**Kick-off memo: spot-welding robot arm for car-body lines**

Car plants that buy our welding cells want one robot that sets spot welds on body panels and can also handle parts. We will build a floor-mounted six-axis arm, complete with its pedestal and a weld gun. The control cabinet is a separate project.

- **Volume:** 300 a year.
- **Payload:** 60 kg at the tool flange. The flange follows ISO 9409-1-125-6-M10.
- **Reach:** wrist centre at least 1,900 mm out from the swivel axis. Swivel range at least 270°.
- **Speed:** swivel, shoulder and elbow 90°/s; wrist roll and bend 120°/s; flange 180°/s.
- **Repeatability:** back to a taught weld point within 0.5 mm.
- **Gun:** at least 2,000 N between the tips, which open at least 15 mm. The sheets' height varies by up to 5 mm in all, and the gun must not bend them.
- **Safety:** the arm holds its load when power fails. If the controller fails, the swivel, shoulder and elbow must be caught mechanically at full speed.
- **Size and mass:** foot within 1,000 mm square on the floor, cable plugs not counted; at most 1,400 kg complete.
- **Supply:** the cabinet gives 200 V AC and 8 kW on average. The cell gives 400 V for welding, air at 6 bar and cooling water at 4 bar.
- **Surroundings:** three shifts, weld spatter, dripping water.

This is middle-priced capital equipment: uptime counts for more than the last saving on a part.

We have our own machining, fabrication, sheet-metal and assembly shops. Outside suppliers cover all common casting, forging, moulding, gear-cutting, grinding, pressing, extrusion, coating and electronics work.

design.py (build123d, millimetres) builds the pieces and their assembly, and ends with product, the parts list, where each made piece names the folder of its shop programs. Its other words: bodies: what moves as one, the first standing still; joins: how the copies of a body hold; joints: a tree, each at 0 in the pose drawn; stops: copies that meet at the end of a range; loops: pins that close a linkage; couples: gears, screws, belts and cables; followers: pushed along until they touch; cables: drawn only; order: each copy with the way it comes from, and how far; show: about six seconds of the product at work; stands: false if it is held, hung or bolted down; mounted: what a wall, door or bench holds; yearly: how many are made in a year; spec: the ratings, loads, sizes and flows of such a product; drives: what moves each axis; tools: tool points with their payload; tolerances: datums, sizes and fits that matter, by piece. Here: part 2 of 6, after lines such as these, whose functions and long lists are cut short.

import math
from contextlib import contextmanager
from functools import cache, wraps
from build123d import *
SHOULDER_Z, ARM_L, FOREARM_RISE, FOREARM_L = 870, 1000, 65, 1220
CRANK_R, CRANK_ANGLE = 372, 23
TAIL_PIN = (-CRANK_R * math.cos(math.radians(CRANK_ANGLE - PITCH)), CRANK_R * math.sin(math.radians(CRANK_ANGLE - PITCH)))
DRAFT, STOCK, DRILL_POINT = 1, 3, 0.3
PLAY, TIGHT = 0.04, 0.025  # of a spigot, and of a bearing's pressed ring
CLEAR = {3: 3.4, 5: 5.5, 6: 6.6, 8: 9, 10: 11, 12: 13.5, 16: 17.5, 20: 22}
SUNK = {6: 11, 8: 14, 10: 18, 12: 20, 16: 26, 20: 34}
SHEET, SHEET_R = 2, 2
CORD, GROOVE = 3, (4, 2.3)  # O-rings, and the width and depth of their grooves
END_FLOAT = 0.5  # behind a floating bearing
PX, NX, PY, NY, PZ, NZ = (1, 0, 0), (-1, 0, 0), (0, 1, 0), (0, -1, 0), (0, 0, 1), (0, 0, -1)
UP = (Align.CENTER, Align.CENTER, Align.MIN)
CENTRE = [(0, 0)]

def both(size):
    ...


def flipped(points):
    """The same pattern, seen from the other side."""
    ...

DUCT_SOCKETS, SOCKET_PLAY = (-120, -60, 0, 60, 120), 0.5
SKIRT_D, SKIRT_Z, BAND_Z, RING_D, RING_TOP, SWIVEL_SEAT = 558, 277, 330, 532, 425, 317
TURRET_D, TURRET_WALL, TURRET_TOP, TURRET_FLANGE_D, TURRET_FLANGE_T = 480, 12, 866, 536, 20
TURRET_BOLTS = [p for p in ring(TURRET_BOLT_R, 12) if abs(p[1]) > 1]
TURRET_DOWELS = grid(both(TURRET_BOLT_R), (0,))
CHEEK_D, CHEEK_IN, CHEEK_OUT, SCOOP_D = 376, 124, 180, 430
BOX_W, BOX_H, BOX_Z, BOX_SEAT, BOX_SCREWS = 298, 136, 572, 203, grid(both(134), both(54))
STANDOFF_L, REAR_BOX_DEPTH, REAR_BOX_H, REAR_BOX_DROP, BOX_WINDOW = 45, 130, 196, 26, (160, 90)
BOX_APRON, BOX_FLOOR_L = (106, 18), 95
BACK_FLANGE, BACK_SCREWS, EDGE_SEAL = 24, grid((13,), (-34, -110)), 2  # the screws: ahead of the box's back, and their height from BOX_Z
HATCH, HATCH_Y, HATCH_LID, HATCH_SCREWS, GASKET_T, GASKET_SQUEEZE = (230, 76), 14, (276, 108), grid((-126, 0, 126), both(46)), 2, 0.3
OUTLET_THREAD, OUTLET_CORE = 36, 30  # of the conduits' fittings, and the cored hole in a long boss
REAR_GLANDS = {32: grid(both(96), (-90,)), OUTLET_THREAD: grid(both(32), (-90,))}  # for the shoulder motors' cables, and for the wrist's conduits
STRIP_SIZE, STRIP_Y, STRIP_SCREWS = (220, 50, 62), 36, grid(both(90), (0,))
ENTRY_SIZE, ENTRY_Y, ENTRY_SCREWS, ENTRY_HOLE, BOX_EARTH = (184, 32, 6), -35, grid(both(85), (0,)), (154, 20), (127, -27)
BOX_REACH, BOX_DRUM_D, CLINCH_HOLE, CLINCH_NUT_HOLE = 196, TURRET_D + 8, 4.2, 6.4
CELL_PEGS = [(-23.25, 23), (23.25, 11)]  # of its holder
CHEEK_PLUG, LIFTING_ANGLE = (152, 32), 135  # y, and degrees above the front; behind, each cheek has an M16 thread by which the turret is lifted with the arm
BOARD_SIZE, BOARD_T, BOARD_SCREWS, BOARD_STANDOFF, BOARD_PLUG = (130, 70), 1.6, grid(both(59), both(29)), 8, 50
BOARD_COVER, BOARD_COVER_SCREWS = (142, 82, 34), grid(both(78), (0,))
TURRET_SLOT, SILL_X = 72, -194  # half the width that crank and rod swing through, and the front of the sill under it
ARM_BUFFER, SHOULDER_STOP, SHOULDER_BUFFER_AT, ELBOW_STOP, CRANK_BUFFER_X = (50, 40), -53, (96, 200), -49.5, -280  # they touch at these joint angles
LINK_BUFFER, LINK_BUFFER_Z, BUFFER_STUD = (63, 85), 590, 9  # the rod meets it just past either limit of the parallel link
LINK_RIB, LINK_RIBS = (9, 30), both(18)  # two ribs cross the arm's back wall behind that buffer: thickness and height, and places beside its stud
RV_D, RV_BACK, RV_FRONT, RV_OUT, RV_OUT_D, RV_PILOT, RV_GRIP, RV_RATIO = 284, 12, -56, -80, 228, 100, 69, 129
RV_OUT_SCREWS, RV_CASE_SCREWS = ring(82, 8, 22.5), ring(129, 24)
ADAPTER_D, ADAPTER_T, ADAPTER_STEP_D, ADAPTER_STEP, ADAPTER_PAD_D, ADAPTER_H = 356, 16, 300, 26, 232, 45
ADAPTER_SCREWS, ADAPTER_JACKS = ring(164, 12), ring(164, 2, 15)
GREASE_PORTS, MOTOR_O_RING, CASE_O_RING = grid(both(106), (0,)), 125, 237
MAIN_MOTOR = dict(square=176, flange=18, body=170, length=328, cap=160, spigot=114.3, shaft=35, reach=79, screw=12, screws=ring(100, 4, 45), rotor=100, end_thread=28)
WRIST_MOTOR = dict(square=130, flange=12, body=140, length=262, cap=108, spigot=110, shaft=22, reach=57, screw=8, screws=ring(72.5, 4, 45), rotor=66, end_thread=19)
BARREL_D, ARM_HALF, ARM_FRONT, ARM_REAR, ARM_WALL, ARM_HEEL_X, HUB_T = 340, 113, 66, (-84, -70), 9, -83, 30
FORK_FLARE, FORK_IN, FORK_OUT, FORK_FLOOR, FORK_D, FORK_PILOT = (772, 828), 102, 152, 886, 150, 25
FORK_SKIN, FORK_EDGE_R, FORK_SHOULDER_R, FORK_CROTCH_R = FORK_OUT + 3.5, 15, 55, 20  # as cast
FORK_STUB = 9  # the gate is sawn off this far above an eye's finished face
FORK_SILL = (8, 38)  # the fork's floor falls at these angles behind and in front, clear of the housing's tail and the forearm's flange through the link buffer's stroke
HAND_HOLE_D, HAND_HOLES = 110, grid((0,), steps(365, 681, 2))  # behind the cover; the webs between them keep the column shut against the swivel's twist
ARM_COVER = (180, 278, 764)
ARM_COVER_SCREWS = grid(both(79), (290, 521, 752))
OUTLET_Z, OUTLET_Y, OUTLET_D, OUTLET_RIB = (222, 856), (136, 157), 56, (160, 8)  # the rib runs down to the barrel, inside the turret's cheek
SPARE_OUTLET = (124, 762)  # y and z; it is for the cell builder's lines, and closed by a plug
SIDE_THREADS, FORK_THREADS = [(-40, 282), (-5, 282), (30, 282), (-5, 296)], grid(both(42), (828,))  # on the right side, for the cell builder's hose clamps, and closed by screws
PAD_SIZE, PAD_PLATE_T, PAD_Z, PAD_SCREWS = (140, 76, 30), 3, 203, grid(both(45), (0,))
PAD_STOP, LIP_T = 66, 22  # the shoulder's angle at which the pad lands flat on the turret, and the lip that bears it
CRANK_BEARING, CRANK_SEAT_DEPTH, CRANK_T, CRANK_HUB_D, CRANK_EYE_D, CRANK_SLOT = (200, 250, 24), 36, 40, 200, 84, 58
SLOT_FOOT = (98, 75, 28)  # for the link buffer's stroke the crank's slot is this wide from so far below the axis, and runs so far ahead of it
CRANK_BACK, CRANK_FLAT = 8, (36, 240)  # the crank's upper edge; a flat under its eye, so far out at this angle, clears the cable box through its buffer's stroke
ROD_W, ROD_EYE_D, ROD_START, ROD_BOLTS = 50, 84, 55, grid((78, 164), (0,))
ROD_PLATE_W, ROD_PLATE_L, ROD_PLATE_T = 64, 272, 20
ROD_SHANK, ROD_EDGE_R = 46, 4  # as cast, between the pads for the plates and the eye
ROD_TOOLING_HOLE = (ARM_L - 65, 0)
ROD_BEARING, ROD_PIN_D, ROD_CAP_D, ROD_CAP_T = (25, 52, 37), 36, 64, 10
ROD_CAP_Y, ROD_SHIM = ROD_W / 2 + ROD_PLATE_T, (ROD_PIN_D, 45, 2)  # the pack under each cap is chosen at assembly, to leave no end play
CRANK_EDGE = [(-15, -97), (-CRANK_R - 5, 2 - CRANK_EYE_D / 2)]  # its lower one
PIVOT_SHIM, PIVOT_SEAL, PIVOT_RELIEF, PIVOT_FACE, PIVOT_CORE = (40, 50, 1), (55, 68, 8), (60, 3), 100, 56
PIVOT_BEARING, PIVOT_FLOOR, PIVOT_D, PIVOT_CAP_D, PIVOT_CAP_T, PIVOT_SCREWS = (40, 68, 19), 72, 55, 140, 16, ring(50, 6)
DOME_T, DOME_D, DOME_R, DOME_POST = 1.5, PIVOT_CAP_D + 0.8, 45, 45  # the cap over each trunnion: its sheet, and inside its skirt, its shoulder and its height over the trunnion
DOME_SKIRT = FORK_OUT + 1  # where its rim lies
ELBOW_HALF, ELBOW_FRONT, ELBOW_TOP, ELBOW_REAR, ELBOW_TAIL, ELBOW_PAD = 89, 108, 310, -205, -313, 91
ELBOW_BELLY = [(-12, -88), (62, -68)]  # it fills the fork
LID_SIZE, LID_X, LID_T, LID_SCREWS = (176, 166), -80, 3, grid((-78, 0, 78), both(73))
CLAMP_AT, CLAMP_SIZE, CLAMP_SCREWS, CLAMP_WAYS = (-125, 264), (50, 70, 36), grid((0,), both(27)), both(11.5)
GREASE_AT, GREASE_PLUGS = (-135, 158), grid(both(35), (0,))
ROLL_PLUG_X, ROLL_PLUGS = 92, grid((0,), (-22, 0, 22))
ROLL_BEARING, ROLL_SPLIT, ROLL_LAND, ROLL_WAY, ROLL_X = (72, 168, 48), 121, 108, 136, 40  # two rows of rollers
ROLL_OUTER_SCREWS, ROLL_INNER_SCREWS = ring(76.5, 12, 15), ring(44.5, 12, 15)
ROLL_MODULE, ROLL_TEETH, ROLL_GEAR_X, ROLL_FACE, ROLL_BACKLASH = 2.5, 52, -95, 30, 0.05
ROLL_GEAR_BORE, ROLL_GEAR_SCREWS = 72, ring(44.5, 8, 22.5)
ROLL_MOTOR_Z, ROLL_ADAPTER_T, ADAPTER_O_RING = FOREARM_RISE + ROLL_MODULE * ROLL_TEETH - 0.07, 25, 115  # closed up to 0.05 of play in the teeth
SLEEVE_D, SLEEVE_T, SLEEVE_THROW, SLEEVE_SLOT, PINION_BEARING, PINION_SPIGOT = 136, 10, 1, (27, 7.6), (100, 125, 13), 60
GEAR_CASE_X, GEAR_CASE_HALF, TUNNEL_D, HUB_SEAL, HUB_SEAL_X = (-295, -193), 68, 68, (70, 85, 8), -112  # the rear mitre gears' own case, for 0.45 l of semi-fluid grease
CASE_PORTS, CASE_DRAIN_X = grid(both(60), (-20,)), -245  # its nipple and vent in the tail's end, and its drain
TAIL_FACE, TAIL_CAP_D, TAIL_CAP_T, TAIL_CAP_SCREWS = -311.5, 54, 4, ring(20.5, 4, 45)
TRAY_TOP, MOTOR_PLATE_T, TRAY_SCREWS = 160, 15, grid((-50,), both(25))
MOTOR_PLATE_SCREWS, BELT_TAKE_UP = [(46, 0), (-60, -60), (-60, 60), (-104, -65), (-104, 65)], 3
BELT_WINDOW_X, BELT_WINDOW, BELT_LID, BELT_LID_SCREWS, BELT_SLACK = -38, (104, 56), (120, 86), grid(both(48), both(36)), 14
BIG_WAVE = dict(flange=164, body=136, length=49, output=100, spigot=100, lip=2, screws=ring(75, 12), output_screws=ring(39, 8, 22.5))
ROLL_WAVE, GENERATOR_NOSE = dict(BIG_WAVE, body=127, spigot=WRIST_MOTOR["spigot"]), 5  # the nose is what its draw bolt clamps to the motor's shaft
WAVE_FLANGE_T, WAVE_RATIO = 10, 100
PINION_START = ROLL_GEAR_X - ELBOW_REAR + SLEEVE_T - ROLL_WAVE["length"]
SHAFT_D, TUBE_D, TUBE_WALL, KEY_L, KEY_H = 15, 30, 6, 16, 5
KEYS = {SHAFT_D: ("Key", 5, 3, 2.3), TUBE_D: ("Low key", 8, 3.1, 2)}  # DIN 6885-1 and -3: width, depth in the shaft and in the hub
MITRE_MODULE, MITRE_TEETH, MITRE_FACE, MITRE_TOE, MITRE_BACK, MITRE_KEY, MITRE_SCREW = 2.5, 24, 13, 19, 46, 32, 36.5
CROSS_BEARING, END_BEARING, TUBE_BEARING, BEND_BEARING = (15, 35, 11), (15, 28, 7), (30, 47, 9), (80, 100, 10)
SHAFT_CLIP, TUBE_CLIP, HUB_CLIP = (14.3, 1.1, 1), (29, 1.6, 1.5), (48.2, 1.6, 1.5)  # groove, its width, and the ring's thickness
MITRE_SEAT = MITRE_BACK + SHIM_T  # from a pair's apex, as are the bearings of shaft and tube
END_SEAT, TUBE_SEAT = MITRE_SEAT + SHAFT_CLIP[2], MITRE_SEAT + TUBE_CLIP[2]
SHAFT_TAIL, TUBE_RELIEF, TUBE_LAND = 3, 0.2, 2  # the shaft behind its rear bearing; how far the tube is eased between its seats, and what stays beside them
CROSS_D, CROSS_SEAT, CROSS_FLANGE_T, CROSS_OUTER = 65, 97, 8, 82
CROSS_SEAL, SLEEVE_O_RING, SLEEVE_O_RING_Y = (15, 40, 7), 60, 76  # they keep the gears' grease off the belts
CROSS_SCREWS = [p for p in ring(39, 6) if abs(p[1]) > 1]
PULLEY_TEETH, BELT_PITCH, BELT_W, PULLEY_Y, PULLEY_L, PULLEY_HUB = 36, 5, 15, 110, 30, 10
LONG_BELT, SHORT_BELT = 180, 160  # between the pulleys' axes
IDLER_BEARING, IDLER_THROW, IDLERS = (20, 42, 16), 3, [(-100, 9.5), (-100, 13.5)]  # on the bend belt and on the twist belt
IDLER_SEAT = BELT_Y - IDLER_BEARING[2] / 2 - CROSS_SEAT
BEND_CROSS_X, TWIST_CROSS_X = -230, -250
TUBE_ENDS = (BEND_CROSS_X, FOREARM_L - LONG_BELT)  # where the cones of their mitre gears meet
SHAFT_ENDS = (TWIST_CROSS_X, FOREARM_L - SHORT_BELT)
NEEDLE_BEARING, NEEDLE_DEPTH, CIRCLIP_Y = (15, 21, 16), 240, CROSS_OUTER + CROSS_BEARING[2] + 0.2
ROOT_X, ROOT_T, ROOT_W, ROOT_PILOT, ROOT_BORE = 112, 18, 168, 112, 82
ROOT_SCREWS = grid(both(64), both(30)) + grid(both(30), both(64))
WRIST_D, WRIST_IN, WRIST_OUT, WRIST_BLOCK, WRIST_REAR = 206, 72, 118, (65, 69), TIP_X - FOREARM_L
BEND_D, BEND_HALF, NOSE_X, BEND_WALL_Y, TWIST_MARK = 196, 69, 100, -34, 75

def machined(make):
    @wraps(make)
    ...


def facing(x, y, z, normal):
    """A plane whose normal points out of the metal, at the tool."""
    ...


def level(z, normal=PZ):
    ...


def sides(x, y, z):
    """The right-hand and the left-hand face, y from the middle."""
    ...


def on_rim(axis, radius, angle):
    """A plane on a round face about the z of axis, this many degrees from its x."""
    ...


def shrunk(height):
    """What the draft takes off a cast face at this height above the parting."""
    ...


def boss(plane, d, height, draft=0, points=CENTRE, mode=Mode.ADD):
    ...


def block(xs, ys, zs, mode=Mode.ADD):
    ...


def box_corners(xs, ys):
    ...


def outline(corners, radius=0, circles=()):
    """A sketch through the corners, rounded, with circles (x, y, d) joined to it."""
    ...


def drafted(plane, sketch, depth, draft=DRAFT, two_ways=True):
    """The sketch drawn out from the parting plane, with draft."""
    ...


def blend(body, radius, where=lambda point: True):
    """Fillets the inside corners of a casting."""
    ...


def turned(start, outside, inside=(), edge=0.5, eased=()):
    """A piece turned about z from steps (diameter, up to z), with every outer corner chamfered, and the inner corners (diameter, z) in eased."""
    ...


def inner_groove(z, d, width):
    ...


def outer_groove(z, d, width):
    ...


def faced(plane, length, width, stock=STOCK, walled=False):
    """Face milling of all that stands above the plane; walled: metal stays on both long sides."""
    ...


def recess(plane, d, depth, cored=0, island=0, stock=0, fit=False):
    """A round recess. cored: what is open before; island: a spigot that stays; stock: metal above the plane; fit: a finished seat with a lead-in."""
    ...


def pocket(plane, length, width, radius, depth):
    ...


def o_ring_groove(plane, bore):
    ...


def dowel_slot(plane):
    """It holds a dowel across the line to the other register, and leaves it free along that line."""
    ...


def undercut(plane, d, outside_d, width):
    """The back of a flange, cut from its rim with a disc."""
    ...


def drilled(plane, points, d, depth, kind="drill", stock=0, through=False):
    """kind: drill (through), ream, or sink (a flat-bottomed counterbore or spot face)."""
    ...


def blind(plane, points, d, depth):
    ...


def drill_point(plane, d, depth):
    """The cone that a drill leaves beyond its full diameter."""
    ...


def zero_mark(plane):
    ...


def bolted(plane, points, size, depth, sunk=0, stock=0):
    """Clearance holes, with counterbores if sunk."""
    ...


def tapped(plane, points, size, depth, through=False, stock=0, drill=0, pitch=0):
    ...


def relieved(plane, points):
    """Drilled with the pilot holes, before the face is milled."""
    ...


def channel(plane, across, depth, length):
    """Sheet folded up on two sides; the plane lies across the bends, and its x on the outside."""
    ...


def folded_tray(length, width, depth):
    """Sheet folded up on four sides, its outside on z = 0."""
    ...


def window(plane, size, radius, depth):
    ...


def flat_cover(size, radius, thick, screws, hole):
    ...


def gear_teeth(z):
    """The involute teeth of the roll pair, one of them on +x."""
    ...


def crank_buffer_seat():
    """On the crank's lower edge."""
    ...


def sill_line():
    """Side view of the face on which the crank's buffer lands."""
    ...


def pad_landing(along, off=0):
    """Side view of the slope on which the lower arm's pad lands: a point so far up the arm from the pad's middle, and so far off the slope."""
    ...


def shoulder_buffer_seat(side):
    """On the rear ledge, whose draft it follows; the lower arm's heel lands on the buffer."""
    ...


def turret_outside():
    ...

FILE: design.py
@cache
def turret_room():
    with BuildPart() as core:
        boss(level(360), TURRET_D - 2 * TURRET_WALL, 520)
        add(drafted(Plane.XZ, outline(box_corners(both(300), (375, TURRET_TOP - TURRET_WALL))), 280), mode=Mode.INTERSECT)
        for wall, cheek in zip(sides(0, CHEEK_OUT - 10, SHOULDER_Z), sides(0, CHEEK_IN, SHOULDER_Z)):
            boss(wall, SCOOP_D + 14, 80, -35, mode=Mode.SUBTRACT)
            boss(cheek, CHEEK_D - 10, 60, mode=Mode.SUBTRACT)
        block((-TURRET_D / 2, SILL_X), both(130), (BOX_Z + BOX_WINDOW[1] / 2 + 8, 668), Mode.SUBTRACT)
        lip = [pad_landing(-60, -LIP_T), pad_landing(40, -LIP_T), pad_landing(40, 10), pad_landing(-60, 10)]
        extrude(Plane.XZ * outline(lip), amount=CHEEK_IN - 12, both=True, mode=Mode.SUBTRACT)
        for middle in sides(0, 0, SHOULDER_Z):
            boss(middle, BARREL_D + 8, CHEEK_IN)
            boss(middle, RV_D - 3, CHEEK_OUT + 40, DRAFT)
        add(drafted(Plane.XZ, outline([pad_landing(-70), pad_landing(85), pad_landing(85, 50), pad_landing(-70, 50)], 3), PAD_SIZE[0] / 2 + 30))
        add(drafted(Plane.XZ, outline(box_corners(both(196), (TURRET_TOP - 5, SHOULDER_Z + 220)), 10), CHEEK_IN))
        rear, front = sill_line()
        add(drafted(Plane.XZ, outline([rear, front, (front[0], TURRET_TOP + 65), (rear[0], TURRET_TOP + 65)], 12), TURRET_SLOT))  # crank and rod swing through here
        add(drafted(Plane.XZ, outline(box_corners(both(290), (BOX_Z - BOX_WINDOW[1] / 2, BOX_Z + BOX_WINDOW[1] / 2)), 8), BOX_WINDOW[0] / 2))
        add(drafted(Plane.XZ, outline([(245, 790), (310, 790), (310, 882), (245, 853)], 5), 66))  # between the ledge's gussets
    return core.part


def cheek_rim(side, angle):
    """A spot face on a cheek's rim."""
    return Plane(Pos(0, side * CHEEK_PLUG[0], SHOULDER_Z) * Rot(0, 90 - angle, 0) * Pos(0, 0, CHEEK_D / 2 - 5))


def cheek_plug():
    """The seat of the screw that closes a spare thread in the left cheek's rim."""
    return cheek_rim(1, CHEEK_PLUG[1])


@machined
def make_turret():
    with BuildPart() as turret:
        add(turret_outside())
        add(turret_room(), mode=Mode.SUBTRACT)
        foot = level(RING_TOP, NZ)
        recess(foot, TURRET_FLANGE_D + 6, 0, cored=TURRET_D - 2 * TURRET_WALL - 4, stock=6)
        undercut(foot.offset(-TURRET_FLANGE_T), TURRET_D + 2, TURRET_FLANGE_D, 8)
        bolted(foot, TURRET_BOLTS, 12, TURRET_FLANGE_T)
        drilled(foot, TURRET_DOWELS[:1], 10, 14, "ream")
        dowel_slot(facing(*TURRET_DOWELS[1], RING_TOP, NZ))
        for cheek in sides(0, CHEEK_OUT, SHOULDER_Z):
            recess(cheek, CHEEK_D + 4, 0, cored=RV_D - 10, stock=STOCK)
            recess(cheek, RV_D + PLAY, CHEEK_OUT - CHEEK_IN, cored=RV_D - 10, fit=True)
            tapped(cheek, ADAPTER_SCREWS, 12, 24)
        for seat in (facing(BOX_SEAT, 0, BOX_Z, PX), facing(-BOX_SEAT, 0, BOX_Z, NX)):
            drilled(seat, BOX_SCREWS, 16, 0, "sink", stock=4)
            tapped(seat, BOX_SCREWS, 6, 10)
        drilled(cheek_plug(), CENTRE, 30, 0, "sink", stock=3)
        tapped(cheek_plug(), CENTRE, 12, 14)
        for side in (1, -1):
            tapped(shoulder_buffer_seat(side), CENTRE, 10, 13)
            drilled(cheek_rim(side, LIFTING_ANGLE), CENTRE, 36, 0, "sink", stock=3)
            tapped(cheek_rim(side, LIFTING_ANGLE), CENTRE, 16, 30)
        zero_mark(on_rim(facing(0, CHEEK_IN + 6, SHOULDER_Z, PY), CHEEK_D / 2 - shrunk(CHEEK_IN + 6), -45))
    return turret.part


def hollowed_to_drum(depth, height):
    """z points at the turret, whose drum a box's upper and lower flanges follow."""
    boss(facing(0, -height, BOX_SEAT + depth + SHEET, PY), BOX_DRUM_D, 2 * height, mode=Mode.SUBTRACT)


@cache
def make_junction_box():
    with BuildPart() as box:
        folded_tray(BOX_W, BOX_H, BOX_SEAT + STANDOFF_L + SHEET - BOX_REACH)
        hollowed_to_drum(STANDOFF_L, BOX_H)
        boss(level(0), CLEAR[6], SHEET, points=BOX_SCREWS, mode=Mode.SUBTRACT)
        boss(level(0), CLINCH_HOLE, SHEET, points=BOARD_SCREWS + BOARD_COVER_SCREWS, mode=Mode.SUBTRACT)
    return box.part


REAR_BOX_REACH, BOX_INSIDE, BACK_H = BOX_SEAT + REAR_BOX_DEPTH + SHEET - BOX_REACH, BOX_W - 2 * SHEET, REAR_BOX_H - 2 * (SHEET + EDGE_SEAL)


@cache
def make_cable_box():
    """The hood, y down; with its two sides welded on it slides over the back."""
    hatch = facing(0, -HATCH_Y, 0, PZ)
    with BuildPart() as box:
        channel(facing(0, REAR_BOX_DROP, 0, PX), REAR_BOX_H, REAR_BOX_REACH, BOX_INSIDE)
        hollowed_to_drum(REAR_BOX_DEPTH, REAR_BOX_H)
        block(both(BOX_W / 2), (REAR_BOX_DROP, REAR_BOX_H), (BOX_FLOOR_L, REAR_BOX_REACH), Mode.SUBTRACT)
        window(hatch, HATCH, 6, SHEET)
        boss(hatch, CLINCH_NUT_HOLE, SHEET, points=HATCH_SCREWS, mode=Mode.SUBTRACT)
        for d, points in REAR_GLANDS.items():
            boss(level(0), d + SOCKET_PLAY, SHEET, points=flipped(points), mode=Mode.SUBTRACT)
    return box.part


@cache
def make_box_side():
    """x runs from the hood's face toward the turret, and y up."""
    (floor, roof), (apron, lower) = (y - REAR_BOX_DROP for y in both(REAR_BOX_H / 2)), BOX_APRON
    corners = [(0, floor - lower), (apron, floor - lower), (apron, floor), (REAR_BOX_REACH, floor), (REAR_BOX_REACH, roof), (0, roof)]
    with BuildPart() as side:
        extrude(outline(corners, SHEET + SHEET_R), amount=SHEET)
        boss(facing(REAR_BOX_DEPTH - STANDOFF_L, 0, 0, PZ), CLEAR[5], SHEET, points=BACK_SCREWS, mode=Mode.SUBTRACT)
    return side.part


def box_back_holes():
    """Of its M6 screws, y down."""
    return BOX_SCREWS + flipped([(x, STRIP_Y) for x, _ in STRIP_SCREWS] + [(x, ENTRY_Y) for x, _ in ENTRY_SCREWS] + [BOX_EARTH])


@cache
def make_box_back():
    """It shuts the cable box off from the turret, and carries the terminals; y down."""
    with BuildPart() as back:
        channel(Plane.XZ.offset(-REAR_BOX_DROP), BOX_INSIDE, BACK_FLANGE, BACK_H)
        boss(level(0), CLEAR[6], SHEET, points=box_back_holes(), mode=Mode.SUBTRACT)
        window(facing(0, -ENTRY_Y, 0, PZ), ENTRY_HOLE, 6, SHEET)
        boss(facing(-BOX_W / 2, 0, 0, PX), CLINCH_NUT_HOLE, BOX_W, points=[(-y, z) for z, y in BACK_SCREWS], mode=Mode.SUBTRACT)
    return back.part


@cache
def make_box_lid():
    with BuildPart() as lid:
        flat_cover(HATCH_LID, 6, SHEET, HATCH_SCREWS, CLEAR[5])
    return lid.part


@cache
def make_box_gasket():
    with BuildPart() as gasket:
        flat_cover(HATCH_LID, 6, GASKET_T, HATCH_SCREWS, CLEAR[5])
        window(level(0), HATCH, 6, GASKET_T)
    return gasket.part


@cache
def make_battery_board():
    with BuildPart() as board:
        Box(*BOARD_SIZE, BOARD_T, align=UP)
        boss(level(0), 3.2, BOARD_T, points=BOARD_SCREWS, mode=Mode.SUBTRACT)
        boss(level(0), 2.65, BOARD_T, points=CELL_PEGS, mode=Mode.SUBTRACT)
    return board.part


@cache
def motor_adapter_outside():
    with BuildPart() as body:
        boss(level(-STOCK), ADAPTER_D + 0.8, ADAPTER_T + 2 * STOCK, 2)
        boss(level(0), ADAPTER_STEP_D + 2, ADAPTER_STEP + STOCK, 2)
        boss(level(0), ADAPTER_PAD_D + 3, ADAPTER_H + STOCK, 2)
        boss(level(-STOCK), MAIN_MOTOR["spigot"] - 10, 60, -2, mode=Mode.SUBTRACT)
        blend(body, 3)
    return body.part


@machined
def make_motor_adapter():
    with BuildPart() as part:
        add(motor_adapter_outside())
        faced(level(0, NZ), ADAPTER_D + 4, ADAPTER_D + 4)
        recess(level(0, NZ), RV_D + PLAY, RV_BACK, cored=MAIN_MOTOR["spigot"] - 12, fit=True)
        recess(level(RV_BACK, NZ), MAIN_MOTOR["spigot"] + PLAY, ADAPTER_H - RV_BACK + 1, cored=MAIN_MOTOR["spigot"] - 12, fit=True)
        recess(level(ADAPTER_H), ADAPTER_PAD_D + 6, 0, cored=MAIN_MOTOR["spigot"] - 12, stock=STOCK)
        recess(level(ADAPTER_STEP), ADAPTER_STEP_D + 6, 0, island=ADAPTER_PAD_D + 4, stock=STOCK)
        recess(level(ADAPTER_T), ADAPTER_D + 6, 0, island=ADAPTER_STEP_D + 4, stock=STOCK)
        recess(level(ADAPTER_H), MAIN_MOTOR["spigot"] + 1, 0.5, cored=MAIN_MOTOR["spigot"], fit=True)
        o_ring_groove(level(RV_BACK, NZ), CASE_O_RING)
        o_ring_groove(level(ADAPTER_H), MOTOR_O_RING)
        tapped(level(ADAPTER_H), GREASE_PORTS, 6, 12, drill=ADAPTER_H - RV_BACK + 1)
        bolted(level(ADAPTER_T), ADAPTER_SCREWS, 12, ADAPTER_T)
        tapped(level(ADAPTER_T), ADAPTER_JACKS, 10, ADAPTER_T, through=True)  # to jack it off its seat
        bolted(level(ADAPTER_STEP), RV_CASE_SCREWS, 10, ADAPTER_STEP - RV_BACK)
        tapped(level(ADAPTER_H), MAIN_MOTOR["screws"], 12, 24)
    return part.part


# ======== Lower arm, crank and rod
def column(rows):
    """A loft through eight-sided sections (z, rear, front, half width, corner)."""
    loft([level(z) * outline([(front, c - w), (front, w - c), (front - c, w), (rear + c, w), (rear, w - c), (rear, c - w), (rear + c, -w), (front - c, -w)])
          for z, rear, front, w, c in rows], ruled=True)


def mirrored(half):
    """The corners of a figure that is the same on both sides of its second axis."""
    return half + [(-a, b) for a, b in half[::-1]]


def over_sill(half, lower=0):
    """The room between the fork's tines, with its draft."""
    falls = [(x, abs(x) * math.tan(math.radians(FORK_SILL[x > 0]))) for x in (-90, 0, 90)]
    sections = [facing(x, 0, 0, PX) * outline(box_corners(both(half + shrunk(abs(x))), (FORK_FLOOR - fall - lower, ARM_L + FORK_D)), FORK_CROTCH_R) for x, fall in falls]
    return Solid.make_loft([section.wire() for section in sections], ruled=True)


@cache
def fork():
    """It swells out of the column, and ends in two round eyes."""
    (start, end), root, top = FORK_FLARE, FORK_FLARE[0] - 45, ARM_L + FORK_D
    with BuildSketch(Plane.XZ, mode=Mode.PRIVATE) as side:
        add(outline(box_corners((ARM_REAR[1], ARM_FRONT), (root, ARM_L)), circles=[(0, ARM_L, FORK_D)]))
        fillet(side.vertices().filter_by_position(Axis.Y, end, ARM_L - 1), 120)
    with BuildSketch(mode=Mode.PRIVATE) as front:
        add(outline(mirrored([(ARM_HALF + (FORK_SKIN - ARM_HALF) * (root - start) / (end - start), root), (FORK_SKIN, end), (FORK_SKIN, top)])))
        fillet(front.vertices().group_by(Axis.Y)[1], FORK_SHOULDER_R)
    with BuildPart() as body:
        extrude(side.sketch, amount=FORK_SKIN + 5, both=True)
        add(drafted(Plane.YZ, front.sketch, FORK_D), mode=Mode.INTERSECT)
        flanks = [face for face in body.faces() if abs(face.normal_at().Y) > 0.5]
        rims = [edge for face in flanks for edge in face.edges()]
        fillet([edge for edge in rims if rims.count(edge) == 1 and edge.center().Z > root + 2], FORK_EDGE_R)
    return body.part


def outlets():
    """y and z of the threaded bosses on each side of the arm."""
    return [*zip(OUTLET_Y, OUTLET_Z), SPARE_OUTLET]


@cache
def lower_arm_outside():
    neck = FORK_FLARE[0] + 25
    with BuildPart() as body:
        column([(0, ARM_REAR[0], ARM_FRONT, 125, 35), (FORK_FLARE[0], ARM_REAR[1], ARM_FRONT, 125, 35), (neck, ARM_REAR[1], ARM_FRONT, 125, 35)])
        boss(facing(0, -130, 0, PY), BARREL_D, 260)
        add(drafted(Plane.YZ, outline(box_corners(both(ARM_HALF), (-BARREL_D / 2 - 10, ARM_L)), 6), BARREL_D / 2 + 1), mode=Mode.INTERSECT)
        lower, *upper = (Solid.make_cylinder(OUTLET_D / 2, 340, facing(0, -170, z, PY)) & drafted(Plane.YZ, outline(box_corners(both(y + STOCK), (z - 40, z + 40))), 40) for y, z in outlets())
        add(lower)
        blend(body, 6)
        add([fork(), *upper])
        add(over_sill(FORK_IN), mode=Mode.SUBTRACT)
        rib = outline(box_corners(both(ARM_HALF + OUTLET_RIB[1]), (OUTLET_RIB[0], OUTLET_Z[0])), 4)
        add(drafted(Plane.YZ, rib, OUTLET_D / 2 + 1))
        heel = box_corners(both(ARM_HALF - 1), (130, SHOULDER_BUFFER_AT[1] + ARM_BUFFER[0] / 2 + 4))  # flat for the turret's two buffers
        add(drafted(facing(-40, 0, 0, NX), outline(flipped(heel), 5), -40 - ARM_HEEL_X, two_ways=False))
    return body.part


@cache
def lower_arm_room():
    inside, front = ARM_HALF - 1 - ARM_WALL, ARM_FRONT - 13
    rear = [x + ARM_WALL for x in ARM_REAR]
    with BuildPart() as core:
        column([(0, rear[0], front, inside, 18), (FORK_FLARE[0] + 8, rear[1], front, inside, 18), (FORK_FLARE[1] + 6, rear[1], front, 138, 12), (FORK_FLOOR - 5, rear[1], front, 138, 12)])
        add(over_sill(FORK_IN + 11, 11), mode=Mode.SUBTRACT)
        block((-100, 100), (-130, -74), (-1, 140), Mode.SUBTRACT)
        block((-100, 100), (70, 130), (-1, 140), Mode.SUBTRACT)
        boss(facing(0, -74, 0, PY), BARREL_D - 22, 144)
        boss(facing(0, 0, 0, NY), CRANK_BEARING[1] - 7, 170)
        boss(facing(0, 0, 0, PY), 84, 110)
        boss(facing(0, CHEEK_OUT + RV_OUT + STOCK, 0, PY), RV_OUT_D + 6, 60)
        for z in (OUTLET_Z[0], SPARE_OUTLET[1]):
            boss(facing(0, -170, z, PY), OUTLET_CORE, 340)
        add(drafted(Plane.YZ, outline(box_corners(both(inside + OUTLET_RIB[1] + 1), (OUTLET_RIB[0] + 6, OUTLET_Z[0] + 4)), 4), OUTLET_D / 2 - 6))  # the rib is hollow
        add(drafted(Plane.YZ, outline(box_corners(both(150), (-200, ARM_L))), 200), mode=Mode.INTERSECT)
        boss(facing(0, 0, 0, PX), HAND_HOLE_D, ARM_FRONT + 30, DRAFT, HAND_HOLES)
        add(drafted(facing(0, 0, 0, NX), outline(box_corners(both(CRANK_SLOT / 2), (-225, 300)), 12), 200, two_ways=False))  # the crank's way out
        wide, below, ahead = SLOT_FOOT
        foot = box_corners(both(wide / 2), (below, 300))
        add([drafted(facing(0, 0, 0, NX), outline(foot, 12), 200, two_ways=False), drafted(facing(0, 0, 0, PX), outline(flipped(foot), 12), ahead, two_ways=False)])
        for z in LINK_RIBS:
            root = facing(link_buffer_seat().origin.X, 0, LINK_BUFFER_Z + z, PX)
            add(drafted(root, outline(box_corners(both(ARM_HALF), both(LINK_RIB[0] / 2))), ARM_WALL + LINK_RIB[1], two_ways=False), mode=Mode.SUBTRACT)
    return core.part


def spare_threads():
    """On the drafted face of the arm's right side, and on spot faces on its fork."""
    return [facing(x, shrunk(abs(x)) - ARM_HALF - 0.1, z, NY) for x, z in SIDE_THREADS] + [facing(x, 4 - FORK_OUT, z, NY) for x, z in FORK_THREADS]


def link_buffer_seat():
    """On the arm's sloping back."""
    slope = Vector(ARM_REAR[1] - ARM_REAR[0], 0, FORK_FLARE[0])
    return Plane(Vector(ARM_REAR[0], 0, 0) + slope * LINK_BUFFER_Z / slope.Z, x_dir=PY, z_dir=slope.rotate(Axis.Y, -90))


@machined
def make_lower_arm():
    """The reducer's pilot runs right through, so that it is finished in one holding with the crank bearing's seat."""
    front, hub = facing(ARM_FRONT, 0, 0, PX), facing(0, CHEEK_OUT + RV_OUT, 0, PY)
    with BuildPart() as arm:
        add(lower_arm_outside())
        add(lower_arm_room(), mode=Mode.SUBTRACT)
        recess(hub, RV_OUT_D + 12, 0, cored=80, stock=14)
        recess(hub, RV_PILOT, HUB_T + 1, cored=80, fit=True)
        relieved(hub, RV_OUT_SCREWS)
        tapped(hub, RV_OUT_SCREWS, 16, HUB_T, through=True)
        recess(facing(0, 3 - ARM_HALF, 0, NY), CRANK_BEARING[1] + PLAY, CRANK_SEAT_DEPTH, cored=CRANK_BEARING[1] - 8, stock=3, fit=True)
        for face in sides(0, FORK_OUT, ARM_L):
            recess(face, FORK_D + 4, 0, cored=FORK_PILOT, stock=FORK_STUB)
            recess(face, PIVOT_D, FORK_OUT - FORK_IN + 1, cored=FORK_PILOT, fit=True)
            relieved(face, PIVOT_SCREWS)
            tapped(face, PIVOT_SCREWS, 10, 32, drill=FORK_OUT - FORK_IN + 2)
        for y, z in outlets():
            for face in sides(0, y, z):
                recess(face, OUTLET_D + 4, 0, stock=STOCK)
                tapped(face, CENTRE, OUTLET_THREAD, 14, drill=40)
        drilled(facing(0, 4 - FORK_OUT, 0, NY), FORK_THREADS, SUNK[6], 0, "sink", stock=6)
        for seat in spare_threads():
            tapped(seat, CENTRE, 6, 11, through=True) if seat.origin.Z < FORK_FLARE[0] else tapped(seat, CENTRE, 6, 10, drill=20)
        tapped(front, ARM_COVER_SCREWS, 6, 10)
        tapped(facing(ARM_FRONT, 0, PAD_Z, PX), PAD_SCREWS, 8, 13, through=True)
        tapped(link_buffer_seat(), CENTRE, 10, ARM_WALL + 0.5, through=True)
        zero_mark(on_rim(facing(0, ARM_HALF - 9, 0, PY), BARREL_D / 2, -45))
        zero_mark(facing(0, FORK_IN + 10, ARM_L + FORK_D / 2, PZ))
    return arm.part


@cache
def make_arm_cover():
    with BuildPart() as cover:
        extrude(outline(box_corners(both(ARM_COVER[0] / 2), ARM_COVER[1:]), 6), amount=SHEET)
        boss(level(0), CLEAR[6], SHEET, points=ARM_COVER_SCREWS, mode=Mode.SUBTRACT)
    return cover.part


@cache
def make_stop_pad():
    with BuildPart() as pad:
        add(drafted(Plane.XY, outline(box_corners(both(PAD_SIZE[0] / 2), both(PAD_SIZE[1] / 2)), 5), PAD_SIZE[2], 2, two_ways=False))
        boss(level(0), 16, PAD_SIZE[2], -2, PAD_SCREWS, Mode.SUBTRACT)
    return pad.part


@cache
def make_pad_plate():
    with BuildPart() as plate:
        extrude(outline(box_corners(both(PAD_SIZE[0] / 2), both(PAD_SIZE[1] / 2)), 5), amount=PAD_PLATE_T)
        boss(level(0), CLEAR[8], PAD_PLATE_T, points=PAD_SCREWS, mode=Mode.SUBTRACT)
    return plate.part

@machined
def make_crank_shaft():
    """z runs inward from the reducer's output face."""
    length = CHEEK_OUT + RV_OUT - CRANK_T / 2
    with BuildPart() as shaft:
        turned(0, [(CRANK_BEARING[0] + TIGHT, CRANK_BEARING[2]), (212, 32), (196, length), (RV_PILOT - PLAY, length + 6)], [(RV_PILOT, 7), (88, length + 6)], 1)
        bolted(level(0, NZ), RV_OUT_SCREWS, 16, length)
    return shaft.part


def bearing_eye(x, y, thickness):
    """The seat of a bearing unit, which is pressed down to a lip and then lies in the middle."""
    face = facing(x, y, thickness / 2, PZ)
    recess(face, ROD_BEARING[1] - TIGHT, (thickness + ROD_BEARING[2]) / 2, fit=True)
    drilled(face, CENTRE, ROD_BEARING[1] - 6, thickness + 0.5, "sink")


def crank_blank():
    """Its upper edge is hollowed, to let the rod fold down on it."""
    edge = [(-CRANK_R, CRANK_BACK), (-200, CRANK_BACK), (-50, 84), *CRANK_EDGE]
    with BuildSketch() as blank:
        add(outline(edge, circles=[(0, 0, CRANK_HUB_D), (-CRANK_R, 0, CRANK_EYE_D)]))
        Circle(RV_PILOT / 2 - 4, mode=Mode.SUBTRACT)
        with Locations((-CRANK_R, 0)), PolarLocations(CRANK_FLAT[0], 1, CRANK_FLAT[1]):
            Rectangle(CRANK_EYE_D, CRANK_EYE_D, align=(Align.MIN, Align.CENTER), mode=Mode.SUBTRACT)
    return blank.sketch


@machined
def make_crank():
    with BuildPart() as crank:
        extrude(crank_blank(), amount=CRANK_T / 2, both=True)
        recess(level(CRANK_T / 2), RV_PILOT, CRANK_T, cored=RV_PILOT - 10, fit=True)
        tapped(level(CRANK_T / 2), RV_OUT_SCREWS, 16, CRANK_T, through=True)
        bearing_eye(-CRANK_R, 0, CRANK_T)
        tapped(crank_buffer_seat(), CENTRE, 10, 13)
    return crank.part


@cache
def push_rod_outside():
    half, pad = ROD_W / 2, ROD_W / 2 + 2
    foot, neck = [(ROD_START, half), (ROD_START, -8), (ROD_START + 25, -half)], [(ARM_L - 52, half), (ARM_L - 15, ROD_EYE_D / 2 - 5)]
    with BuildPart() as body:
        add(drafted(Plane.XY, outline([*foot, *flipped(neck), *neck[::-1]], 8), ROD_SHANK / 2))
        fillet([edge for face in body.faces().filter_by(Axis.Z) for edge in face.edges()], ROD_EDGE_R)
        add(drafted(Plane.XY, outline([*foot, (ROD_PLATE_L, -half), (ROD_PLATE_L, half)], 8), pad))
        for face in (facing(ARM_L, 0, 0, PZ), facing(ARM_L, 0, 0, NZ)):
            boss(face, ROD_EYE_D, pad, DRAFT)
    return body.part


@machined
def make_push_rod():
    """x runs up from the crank pin."""
    with BuildPart() as rod:
        add(push_rod_outside())
        for side, normal in ((1, PZ), (-1, NZ)):
            pocket(facing((ROD_START + ROD_PLATE_L) / 2, 0, side * (ROD_W / 2 + 2), normal), ROD_PLATE_L - ROD_START + 12, ROD_W + 12, 10, 2)
            recess(facing(ARM_L, 0, side * ROD_W / 2, normal), ROD_EYE_D + 4, 0, stock=2)
        bearing_eye(ARM_L, 0, ROD_W)
        bolted(level(ROD_W / 2), ROD_BOLTS, 16, ROD_W)
        drilled(level(ROD_SHANK / 2), [ROD_TOOLING_HOLE], 8, ROD_SHANK)
    return rod.part


def rod_plate_blank():
    half = ROD_PLATE_W / 2
    return outline([(0, -half), (ROD_PLATE_L - 45, -half), (ROD_PLATE_L, half - 14), (ROD_PLATE_L, half), (0, half)], circles=[(0, 0, ROD_PLATE_W)])


@machined
def make_rod_plate():
    with BuildPart() as plate:
        extrude(rod_plate_blank(), amount=ROD_PLATE_T)
        recess(level(ROD_PLATE_T), ROD_PIN_D, ROD_PLATE_T, fit=True)
        bolted(level(ROD_PLATE_T), ROD_BOLTS, 16, ROD_PLATE_T)
    return plate.part


@machined
def make_rod_trunnion():
    """z runs outward from the middle of the joint. The bolt clamps the bearing's inner rings between the shoulders of a pair, whose caps bear on the cheeks through shims."""
    cap = ROD_CAP_Y + ROD_SHIM[2]
    with BuildPart() as pin:
        turned(1, [(ROD_BEARING[0] - PLAY / 2, ROD_BEARING[2] / 2), (ROD_PIN_D - PLAY, cap), (ROD_CAP_D, cap + ROD_CAP_T)], [(CLEAR[12], cap + ROD_CAP_T)])
    return pin.part


@machined
def make_elbow_trunnion():
    top = FORK_OUT + PIVOT_CAP_T
    with BuildPart() as pin:
        turned(PIVOT_FLOOR + 1, [(PIVOT_BEARING[0] - PLAY / 2, PIVOT_FLOOR + PIVOT_BEARING[2] + PIVOT_SHIM[2]), (PIVOT_D - PLAY, FORK_OUT), (PIVOT_CAP_D, top)], edge=1)
        bolted(level(top), PIVOT_SCREWS, 10, PIVOT_CAP_T, sunk=8)
        tapped(level(top), CENTRE, 6, 8, drill=20)
        grease_way = (8, top - PIVOT_FLOOR - 16)  # the grease enters behind the bearing, and leaves under the seal's lip
        blind(level(PIVOT_FLOOR + 1, NZ), CENTRE, *grease_way)
        drill_point(level(PIVOT_FLOOR + 1, NZ), *grease_way)
    return pin.part


@cache
def make_pivot_cap():
    """z runs inward from the inside of its crown, which the grease nipple holds on its extension."""
    depth = FORK_OUT + PIVOT_CAP_T + DOME_POST - DOME_SKIRT
    with BuildPart() as cap:
        for grown, mode in ((DOME_T, Mode.ADD), (0, Mode.SUBTRACT)):
            with BuildPart(mode=mode) as dome:
                boss(level(-grown), DOME_D + 2 * grown, depth + grown)
                fillet(dome.edges().sort_by(Axis.Z)[0], DOME_R + grown)
        boss(level(-DOME_T), CLEAR[6], DOME_T, mode=Mode.SUBTRACT)
    return cap.part


# ======== Elbow housing and the drives in it
@cache
def elbow_housing_outside():
    front, top, rear = ELBOW_FRONT + 1, ELBOW_TOP + 4, ELBOW_REAR - 4
    side = [(front, -30), (front, 214), (8, top), (-172, top), (rear, 288), (rear, 109), (ELBOW_TAIL, 109), (ELBOW_TAIL, 22), (-133, 22), (-85, -46), *ELBOW_BELLY]
    x, z = TAIL_PIN
    clevis = [(ELBOW_TAIL + 8, 102), (x - 14, z + 50), (x - 46, z + 18), (x - 46, z - 18), (x - 18, z - 45), (x + 22, z - 45), (ELBOW_TAIL + 8, 28)]
    with BuildPart() as body:
        add(drafted(Plane.XZ, outline(side, 8), ELBOW_HALF))
        fillet([e for face in body.faces().filter_by(Axis.Y) for e in face.edges()], 4)
        add(drafted(Plane.XZ, outline(clevis, 14), ROD_CAP_Y + STOCK))
        add(drafted(Plane.XZ, outline(box_corners((ELBOW_TAIL + 1, -192), (23, 108)), 8), ELBOW_PAD + STOCK, 0.7))
        for middle in sides(0, ELBOW_HALF - 2, 0):
            boss(middle, 84, PIVOT_FACE + STOCK - ELBOW_HALF + 2, 5)
        blend(body, 3)
        for floor in sides(0, PIVOT_FLOOR + STOCK, 0):  # the bearings' seats are cast hollow
            boss(floor, PIVOT_CORE, PIVOT_FACE, -3, mode=Mode.SUBTRACT)
    return body.part


@cache
def elbow_housing_room():
    side = [(-11, -78), (58, -59), (86, -32), (ROLL_X - 24, -32), (ROLL_X - 24, 166), (99, 166), (99, 209), (8, ELBOW_TOP - 13), (-168, ELBOW_TOP - 13), (ELBOW_REAR + 20, 283), (ELBOW_REAR + 20, 31), (-128, 31), (-78, -40)]
    with BuildPart() as core:
        extrude(Plane.XZ * outline(side, 6), amount=ELBOW_HALF - 8, both=True)
        for d, x in ((TUNNEL_D + 16, (ELBOW_REAR, HUB_SEAL_X - 16)), (HUB_SEAL[1] + 16, (HUB_SEAL_X - 16, HUB_SEAL_X))):  # a tunnel along the floor leads the gear case to its seal
            hump = outline(box_corners(both(d / 2), (-40, FOREARM_RISE)), circles=[(0, FOREARM_RISE, d)])
            extrude(facing(x[0], 0, 0, PX) * hump, amount=x[1] - x[0], dir=PX, mode=Mode.SUBTRACT)
        extrude(Plane.XZ * outline(box_corners(GEAR_CASE_X, [FOREARM_RISE + z for z in both(TUNNEL_D / 2 + 0.5)]), 5), amount=GEAR_CASE_HALF, both=True)
        boss(facing(BEND_CROSS_X, 0, FOREARM_RISE, PX), TUNNEL_D, HUB_SEAL_X - BEND_CROSS_X)
        boss(facing(HUB_SEAL_X, 0, FOREARM_RISE, NX), HUB_SEAL[1] - 8, HUB_SEAL[2] + 5)
        for wall in sides(0, PIVOT_FLOOR - PIVOT_RELIEF[1] - 4, 0):
            boss(wall, 90, 25, mode=Mode.SUBTRACT)
        boss(facing(0, 0, FOREARM_RISE, PX), ROLL_WAY - 8, 160)
        boss(facing(ROLL_X + STOCK, 0, FOREARM_RISE, PX), ROLL_BEARING[1] - 6, 100)
        boss(facing(-150, 0, ROLL_MOTOR_Z, NX), SLEEVE_D - 8, 110)
        extrude(facing(LID_X, 0, 280, PZ) * outline(box_corners(both(66), both(62)), 15), amount=80)
        add(drafted(Plane.XZ, outline(box_corners((-300, 145), (-100, ELBOW_TOP + 35))), 100), mode=Mode.INTERSECT)
        for k, cross in enumerate((TWIST_CROSS_X, BEND_CROSS_X)):
            boss(sides(cross, GEAR_CASE_HALF, FOREARM_RISE)[k], CROSS_D - 8, 55, DRAFT)
        add(drafted(Plane.XZ, outline(box_corners((LID_X - 72, LID_X + 72), (ELBOW_TOP + 1.5, ELBOW_TOP + 40)), 5), 66))
        add(drafted(Plane.XZ, outline(box_corners((TAIL_PIN[0] - 80, ELBOW_TAIL + 0.5), (-60, 130)), 5), CRANK_SLOT / 2))
    return core.part


def tail_end():
    """The tail's raw rear face, beside the rod's clevis."""
    return facing(ELBOW_TAIL + 1, 0, FOREARM_RISE, NX)


def case_drain():
    return facing(CASE_DRAIN_X, 0, 22, NZ)


@machined
def make_elbow_housing():
    front, rear, top = facing(ELBOW_FRONT, 0, FOREARM_RISE, PX), facing(ELBOW_REAR, 0, ROLL_MOTOR_Z, NX), facing(LID_X, 0, ELBOW_TOP, PZ)
    with BuildPart() as case:
        add(elbow_housing_outside())
        add(elbow_housing_room(), mode=Mode.SUBTRACT)
        recess(front.offset(-1), ROLL_BEARING[1] + PLAY, ELBOW_FRONT - 1 - ROLL_X, cored=ROLL_WAY - 10, stock=2, fit=True)
        recess(front.offset(ROLL_X - ELBOW_FRONT), ROLL_WAY, 26, cored=ROLL_WAY - 10)
        tapped(front.offset(ROLL_X - ELBOW_FRONT), ROLL_OUTER_SCREWS, 8, 19)
        recess(facing(HUB_SEAL_X, 0, FOREARM_RISE, PX), HUB_SEAL[1], HUB_SEAL[2], cored=HUB_SEAL[1] - 9, fit=True)
        recess(rear, ROLL_WAVE["flange"] + 4, 0, cored=SLEEVE_D - 10, stock=6)
        recess(facing(ELBOW_REAR, SLEEVE_THROW, ROLL_MOTOR_Z, NX), SLEEVE_D, 21, cored=SLEEVE_D - 10, fit=True)
        tapped(rear, ROLL_WAVE["screws"], 6, 15)
        zero_mark(facing(ELBOW_FRONT + 1, 0, FOREARM_RISE + ROOT_W / 2 + 9, PX))
        zero_mark(facing(0, ELBOW_HALF, FORK_D / 2 + 8, PY))
        tail = facing(TAIL_FACE, 0, FOREARM_RISE, NX)
        recess(tail, TAIL_CAP_D + 2, 0, stock=1.5)
        recess(tail, END_BEARING[1] + PLAY / 2, SHAFT_ENDS[0] - END_SEAT - TAIL_FACE, fit=True)
        drilled(tail, CENTRE, END_BEARING[1] - 3, GEAR_CASE_X[0] + 1 - TAIL_FACE, "sink")
        tapped(tail, TAIL_CAP_SCREWS, 5, 10)
        drilled(tail_end(), CASE_PORTS, 12, 0, "sink", stock=1)
        tapped(tail_end(), CASE_PORTS, 6, 10, drill=GEAR_CASE_X[0] - ELBOW_TAIL + 1)
        tapped(case_drain(), CENTRE, 10, 9, through=True, pitch=1)
        faced(top, 210, 2 * ELBOW_HALF + 4, 4)
        tapped(top, LID_SCREWS, 6, 13, through=True)
        for k, cross in enumerate((TWIST_CROSS_X, BEND_CROSS_X)):
            pad = sides(cross, ELBOW_PAD, FOREARM_RISE)[k]
            faced(sides(-252, ELBOW_PAD, FOREARM_RISE)[k], 126, 90)
            recess(pad, CROSS_D, ELBOW_PAD - GEAR_CASE_HALF + 2, cored=CROSS_D - 10, fit=True)
            tapped(pad, CROSS_SCREWS, 6, 14)
            tapped(pad, TRAY_SCREWS, 8, 16)
            pivot = sides(0, PIVOT_FACE, 0)[k]
            recess(pivot, 86, 0, stock=STOCK)
            recess(pivot, PIVOT_BEARING[1] - TIGHT, PIVOT_FACE - PIVOT_FLOOR, fit=True)
            recess(pivot.offset(PIVOT_FLOOR - PIVOT_FACE), *PIVOT_RELIEF)  # room for the cage, and for a puller
            pin = sides(TAIL_PIN[0], ROD_CAP_Y, TAIL_PIN[1])[k]
            recess(pin, ROD_CAP_D + 4, 0, stock=STOCK)
            recess(pin, ROD_PIN_D, ROD_CAP_Y - CRANK_SLOT / 2 + 1, fit=True)
            tapped(sides(CLAMP_AT[0], ELBOW_HALF, CLAMP_AT[1])[k], CLAMP_SCREWS, 6, 8, through=True)
            tapped(sides(GREASE_AT[0], ELBOW_HALF, GREASE_AT[1])[k], GREASE_PLUGS, 8, 8, through=True)
            tapped(sides(ROLL_PLUG_X, ELBOW_HALF, FOREARM_RISE)[k], ROLL_PLUGS, 6, 12, through=True)
    return case.part


@machined
def make_tail_cap():
    """z runs back from the tail's face. Its spigot holds the twist shaft's locating bearing against the housing's lip."""
    spigot = SHAFT_ENDS[0] - END_SEAT - END_BEARING[2] - TAIL_FACE - 0.1
    with BuildPart() as cap:
        turned(-spigot, [(END_BEARING[1] - 0.1, 0), (TAIL_CAP_D, TAIL_CAP_T)], edge=0.3)
        drilled(level(-spigot, NZ), CENTRE, END_BEARING[1] - 4, SHAFT_TAIL + 1.5, "sink")
        bolted(level(0, NZ), TAIL_CAP_SCREWS, 5, TAIL_CAP_T)
    return cap.part


@cache
def make_elbow_lid():
    with BuildPart() as lid:
        flat_cover(LID_SIZE, 8, LID_T, LID_SCREWS, CLEAR[6])
    return lid.part


def hub_rounds():
    """Diameter and ends of the seal's land, the gear's seat and the spigot, which are ground in one holding."""
    return ((HUB_SEAL[0], HUB_SEAL_X - HUB_SEAL[2] - 2, ROLL_GEAR_X), (ROLL_GEAR_BORE + TIGHT, ROLL_GEAR_X, ROLL_GEAR_X + ROLL_FACE), (ROLL_BEARING[0] - PLAY / 4, ROLL_X, ROLL_X + 8))


@machined
def make_roll_hub():
    """z runs along the forearm, from the elbow axis. The tube's locating bearing lies between its shoulder and a snap ring."""
    (land, land_start, _), (seat, _, shoulder), (spigot, _, end) = hub_rounds()
    bearing_at = TUBE_ENDS[0] + TUBE_SEAT
    with BuildPart() as hub:
        turned(bearing_at - 5, [(58, land_start), (land, ROLL_GEAR_X), (seat, shoulder), (104, ROLL_X - 28), (ROLL_LAND, ROLL_X), (spigot, end)],
               [(TUBE_BEARING[1] + PLAY / 2, bearing_at + TUBE_BEARING[2]), (40, shoulder + 30), (60, end)], 1)
        inner_groove(bearing_at - HUB_CLIP[1], *HUB_CLIP[:2])
        tapped(level(ROLL_X), ROLL_INNER_SCREWS, 10, 20)
        tapped(level(shoulder, NZ), ROLL_GEAR_SCREWS, 8, 18)
    return hub.part


@machined
def make_roll_gear():
    """Gear and pinion are of steel that is quenched and tempered as bar, and are hobbed last, on their ground seats. They are meshed with the high spot of one on the low spot of the other."""
    with BuildPart() as gear:
        turned(0, [(ROLL_MODULE * (ROLL_TEETH + 2), ROLL_FACE)], [(ROLL_GEAR_BORE, ROLL_FACE)])
        bolted(level(0, NZ), ROLL_GEAR_SCREWS, 8, ROLL_FACE)
        gear_teeth(0)
    return gear.part


@machined
def make_roll_pinion():
    """z runs forward from the reducer's output face."""
    start, seat = PINION_START, PINION_START - 3
    with BuildPart() as gear:
        neck = [(PINION_SPIGOT - PLAY / 4, 0), (PINION_BEARING[0] - 2, seat - PINION_BEARING[2]), (PINION_BEARING[0] + TIGHT, seat), (106, start)]
        turned(-4, [*neck, (ROLL_MODULE * (ROLL_TEETH + 2), start + ROLL_FACE)], [(48, 13), (93, start + ROLL_FACE)], 1, [(106, start), (93, 13)])
        bolted(level(0, NZ), ROLL_WAVE["output_screws"], 8, 13)
        gear_teeth(start)
    return gear.part


@machined
def make_roll_sleeve():
    """z runs back from the housing's rear face. It holds the reducer and the pinion's outer bearing in one eccentric bore, and is turned to set the play of the teeth: 8 degrees either way move their centres by 0.14."""
    nose = ELBOW_REAR - ROLL_GEAR_X + 3
    with BuildPart() as sleeve:
        turned(nose, [(SLEEVE_D - 2, -20), (SLEEVE_D - PLAY, 0), (ROLL_WAVE["flange"], SLEEVE_T)], [(PINION_BEARING[1] - 5, SLEEVE_T)])
        recess(facing(SLEEVE_THROW, 0, SLEEVE_T, PZ), ROLL_WAVE["body"] + PLAY, ROLL_WAVE["length"] - 4, cored=PINION_BEARING[1] - 6, fit=True)
        recess(facing(SLEEVE_THROW, 0, nose, NZ), PINION_BEARING[1] + PLAY / 2, PINION_BEARING[2] + END_FLOAT, cored=PINION_BEARING[1] - 6, fit=True)
        for x, y in ROLL_WAVE["screws"]:
            pocket(Plane((x + SLEEVE_THROW, y, SLEEVE_T), x_dir=(-y, x, 0), z_dir=PZ), *SLEEVE_SLOT, SLEEVE_SLOT[1] / 2, SLEEVE_T + 0.5)
        blind(on_rim(level(SLEEVE_T / 2), ROLL_WAVE["flange"] / 2, 105), CENTRE, 5, 6)  # for a hook spanner
    return sleeve.part


@machined
def make_roll_flange():
    """z runs along the forearm, from the elbow axis. Its bearing steadies the wrist's shafts, which would whirl without it."""
    back, front = ROLL_X + ROLL_BEARING[2], ROOT_X + 4
    with BuildPart() as flange:
        turned(back - 6, [(ROLL_BEARING[0] - PLAY, back), (ROLL_LAND, back + 10), (ROLL_BEARING[1] - 4, ROOT_X), (ROOT_PILOT - PLAY, front)],
               [(42, front - TUBE_BEARING[2]), (TUBE_BEARING[1] + PLAY, front)])
        bolted(level(front), ROLL_INNER_SCREWS, 10, front - back, sunk=13)
        tapped(level(ROOT_X), ROOT_SCREWS, 10, ROOT_X - back - 10, through=True)
    return flange.part


@machined
def make_roll_motor_adapter():
    """z runs back from the reducer's flange."""
    with BuildPart() as part:
        turned(0, [(ROLL_WAVE["flange"], ROLL_ADAPTER_T)], [(WRIST_MOTOR["spigot"] + PLAY, ROLL_ADAPTER_T)])
        for face in (level(0, NZ), level(ROLL_ADAPTER_T)):
            o_ring_groove(face, ADAPTER_O_RING)
        bolted(level(ROLL_ADAPTER_T), ROLL_WAVE["screws"], 6, ROLL_ADAPTER_T, sunk=7)
        tapped(level(ROLL_ADAPTER_T), WRIST_MOTOR["screws"], 8, 17)
    return part.part


def tray_outline(inset=0):
    half = [(54 - inset, 54 - inset), (-100, 73 - inset), (-LONG_BELT - 73 + inset, 73 - inset)]
    return outline(half + [(x, -y) for x, y in half[::-1]], 24 - inset)


@cache
def belt_case_outside():
    """z runs outward from the middle of the housing."""
    return drafted(level(TRAY_TOP + STOCK, NZ), tray_outline(), TRAY_TOP - ELBOW_PAD + 2 * STOCK, two_ways=False)


@cache
def belt_case_room():
    rim = TRAY_TOP + STOCK
    with BuildPart() as core:
        add(drafted(level(rim, NZ), tray_outline(6), rim - CROSS_SEAT - 2, two_ways=False))
        boss(level(ELBOW_PAD), 16, rim - ELBOW_PAD, points=MOTOR_PLATE_SCREWS, mode=Mode.SUBTRACT)
        add(drafted(level(rim), tray_outline(-10), 25, two_ways=False))
    return core.part


@machined
def make_belt_case():
    with BuildPart() as case:
        add(belt_case_outside())
        add(belt_case_room(), mode=Mode.SUBTRACT)
        faced(facing(-100, 0, ELBOW_PAD, NZ), 314, 150)
        faced(facing(-100, 0, TRAY_TOP, PZ), 314, 150)
        pocket(facing(-13, 0, CROSS_SEAT + 2.5, PZ), 96, 92, 20, 2.5)
        recess(level(ELBOW_PAD, NZ), CROSS_D, CROSS_SEAT - ELBOW_PAD, fit=True)
        bolted(level(ELBOW_PAD, NZ), CROSS_SCREWS, 6, CROSS_SEAT - ELBOW_PAD)
        bolted(level(ELBOW_PAD, NZ), TRAY_SCREWS, 8, CROSS_SEAT - ELBOW_PAD)
        tapped(level(TRAY_TOP), MOTOR_PLATE_SCREWS, 6, 14)
    return case.part


def motor_plate_blank():
    with BuildSketch() as blank:
        add(tray_outline())
        with Locations((-LONG_BELT, 0)):
            Circle(WRIST_MOTOR["spigot"] / 2 - 2, mode=Mode.SUBTRACT)
        with Locations((BELT_WINDOW_X, 0)):
            RectangleRounded(*BELT_WINDOW, 12, mode=Mode.SUBTRACT)
    return blank.sketch


@machined
def make_motor_plate():
    """It slides on its slots to tension the belt, which is laid on and gauged through the window."""
    seat = facing(-LONG_BELT, 0, MOTOR_PLATE_T, PZ)
    with BuildPart() as plate:
        extrude(motor_plate_blank(), amount=MOTOR_PLATE_T)
        recess(seat, WRIST_MOTOR["spigot"] + PLAY, MOTOR_PLATE_T, cored=WRIST_MOTOR["spigot"] - 5, fit=True)
        tapped(seat, WRIST_MOTOR["screws"], 8, MOTOR_PLATE_T, through=True)
        tapped(facing(BELT_WINDOW_X, 0, MOTOR_PLATE_T, PZ), BELT_LID_SCREWS, 5, MOTOR_PLATE_T, through=True)
        for x, y in MOTOR_PLATE_SCREWS:
            pocket(facing(x, y, MOTOR_PLATE_T, PZ), CLEAR[6] + 2 * BELT_TAKE_UP, CLEAR[6], CLEAR[6] / 2, MOTOR_PLATE_T + 0.5)
    return plate.part


@cache
def make_belt_lid():
    with BuildPart() as lid:
        flat_cover(BELT_LID, 6, SHEET, BELT_LID_SCREWS, CLEAR[5])
    return lid.part


# ======== Shafts of the wrist drives
def keyseat(z, d):
    _, width, depth, _ = KEYS[d]
    pocket(Plane((d / 2, 0, z), x_dir=PZ, z_dir=PX), KEY_L, width, width / 2, depth)


def cross_bearing_seat(outside):
    """A sleeve whose two bearings lie between a lip and a circlip, behind a shaft seal; z runs outward from the mitre gears' apex."""
    lip, top = MITRE_BACK - 2.5, outside[-1][1]
    turned(lip, outside, [(31, MITRE_SEAT), (CROSS_BEARING[1], top - CROSS_SEAL[2]), (CROSS_SEAL[1], top)])
    inner_groove(CIRCLIP_Y, 37, 1.6)  # DIN 472, 35 x 1.5


@machined
def make_cross_sleeve():
    top = CROSS_SEAT + CROSS_FLANGE_T
    with BuildPart() as sleeve:
        cross_bearing_seat([(CROSS_D - PLAY, CROSS_SEAT), (90, top)])
        outer_groove(SLEEVE_O_RING_Y - GROOVE[0] / 2, CROSS_D - 2 * GROOVE[1], GROOVE[0])
        bolted(level(top), CROSS_SCREWS, 6, CROSS_FLANGE_T)
        for side in (1, -1):
            pocket(facing(side * (CROSS_D / 2 + 10.5), 0, top, PZ).rotated((0, 0, 90)), 90, 20, 10, CROSS_FLANGE_T + 1)
    return sleeve.part


@machined
def make_bend_trunnion():
    """It takes its centre from its bearing in the bend housing, and is screwed down where the axis runs free."""
    with BuildPart() as pin:
        cross_bearing_seat([(48, BEND_HALF - BEND_BEARING[2] - 1), (BEND_BEARING[0] + TIGHT, BEND_HALF), (85, WRIST_IN + 1), (BIG_WAVE["body"] - 0.2, CROSS_SEAT), (BIG_WAVE["flange"], CROSS_SEAT + WAVE_FLANGE_T)])
        bolted(level(CROSS_SEAT + WAVE_FLANGE_T), BIG_WAVE["screws"], 6, WAVE_FLANGE_T)
    return pin.part


@machined
def make_cross_shaft():
    with BuildPart() as shaft:
        turned(MITRE_TOE, [(SHAFT_D, MITRE_SEAT + CROSS_BEARING[2]), (20, CROSS_OUTER), (SHAFT_D, PULLEY_Y + PULLEY_L)])
        keyseat(MITRE_KEY, SHAFT_D)
        keyseat(PULLEY_Y + PULLEY_L / 2, SHAFT_D)
    return shaft.part


@machined
def make_idler_post():
    """It turns about its eccentric screw, by a pin in its top, to tension a wrist belt."""
    top = IDLER_SEAT + IDLER_BEARING[2]
    with BuildPart() as post:
        turned(0, [(26, IDLER_SEAT), (IDLER_BEARING[0] + 0.01, top)])
        bolted(level(top), [(IDLER_THROW, 0)], 6, top, sunk=7)
        drilled(level(top), [(-6, 0)], 4, 6, "sink")
    return post.part


def tube_ends():
    return level(TUBE_ENDS[0] + MITRE_TOE, NZ), level(TUBE_ENDS[1] - MITRE_TOE)
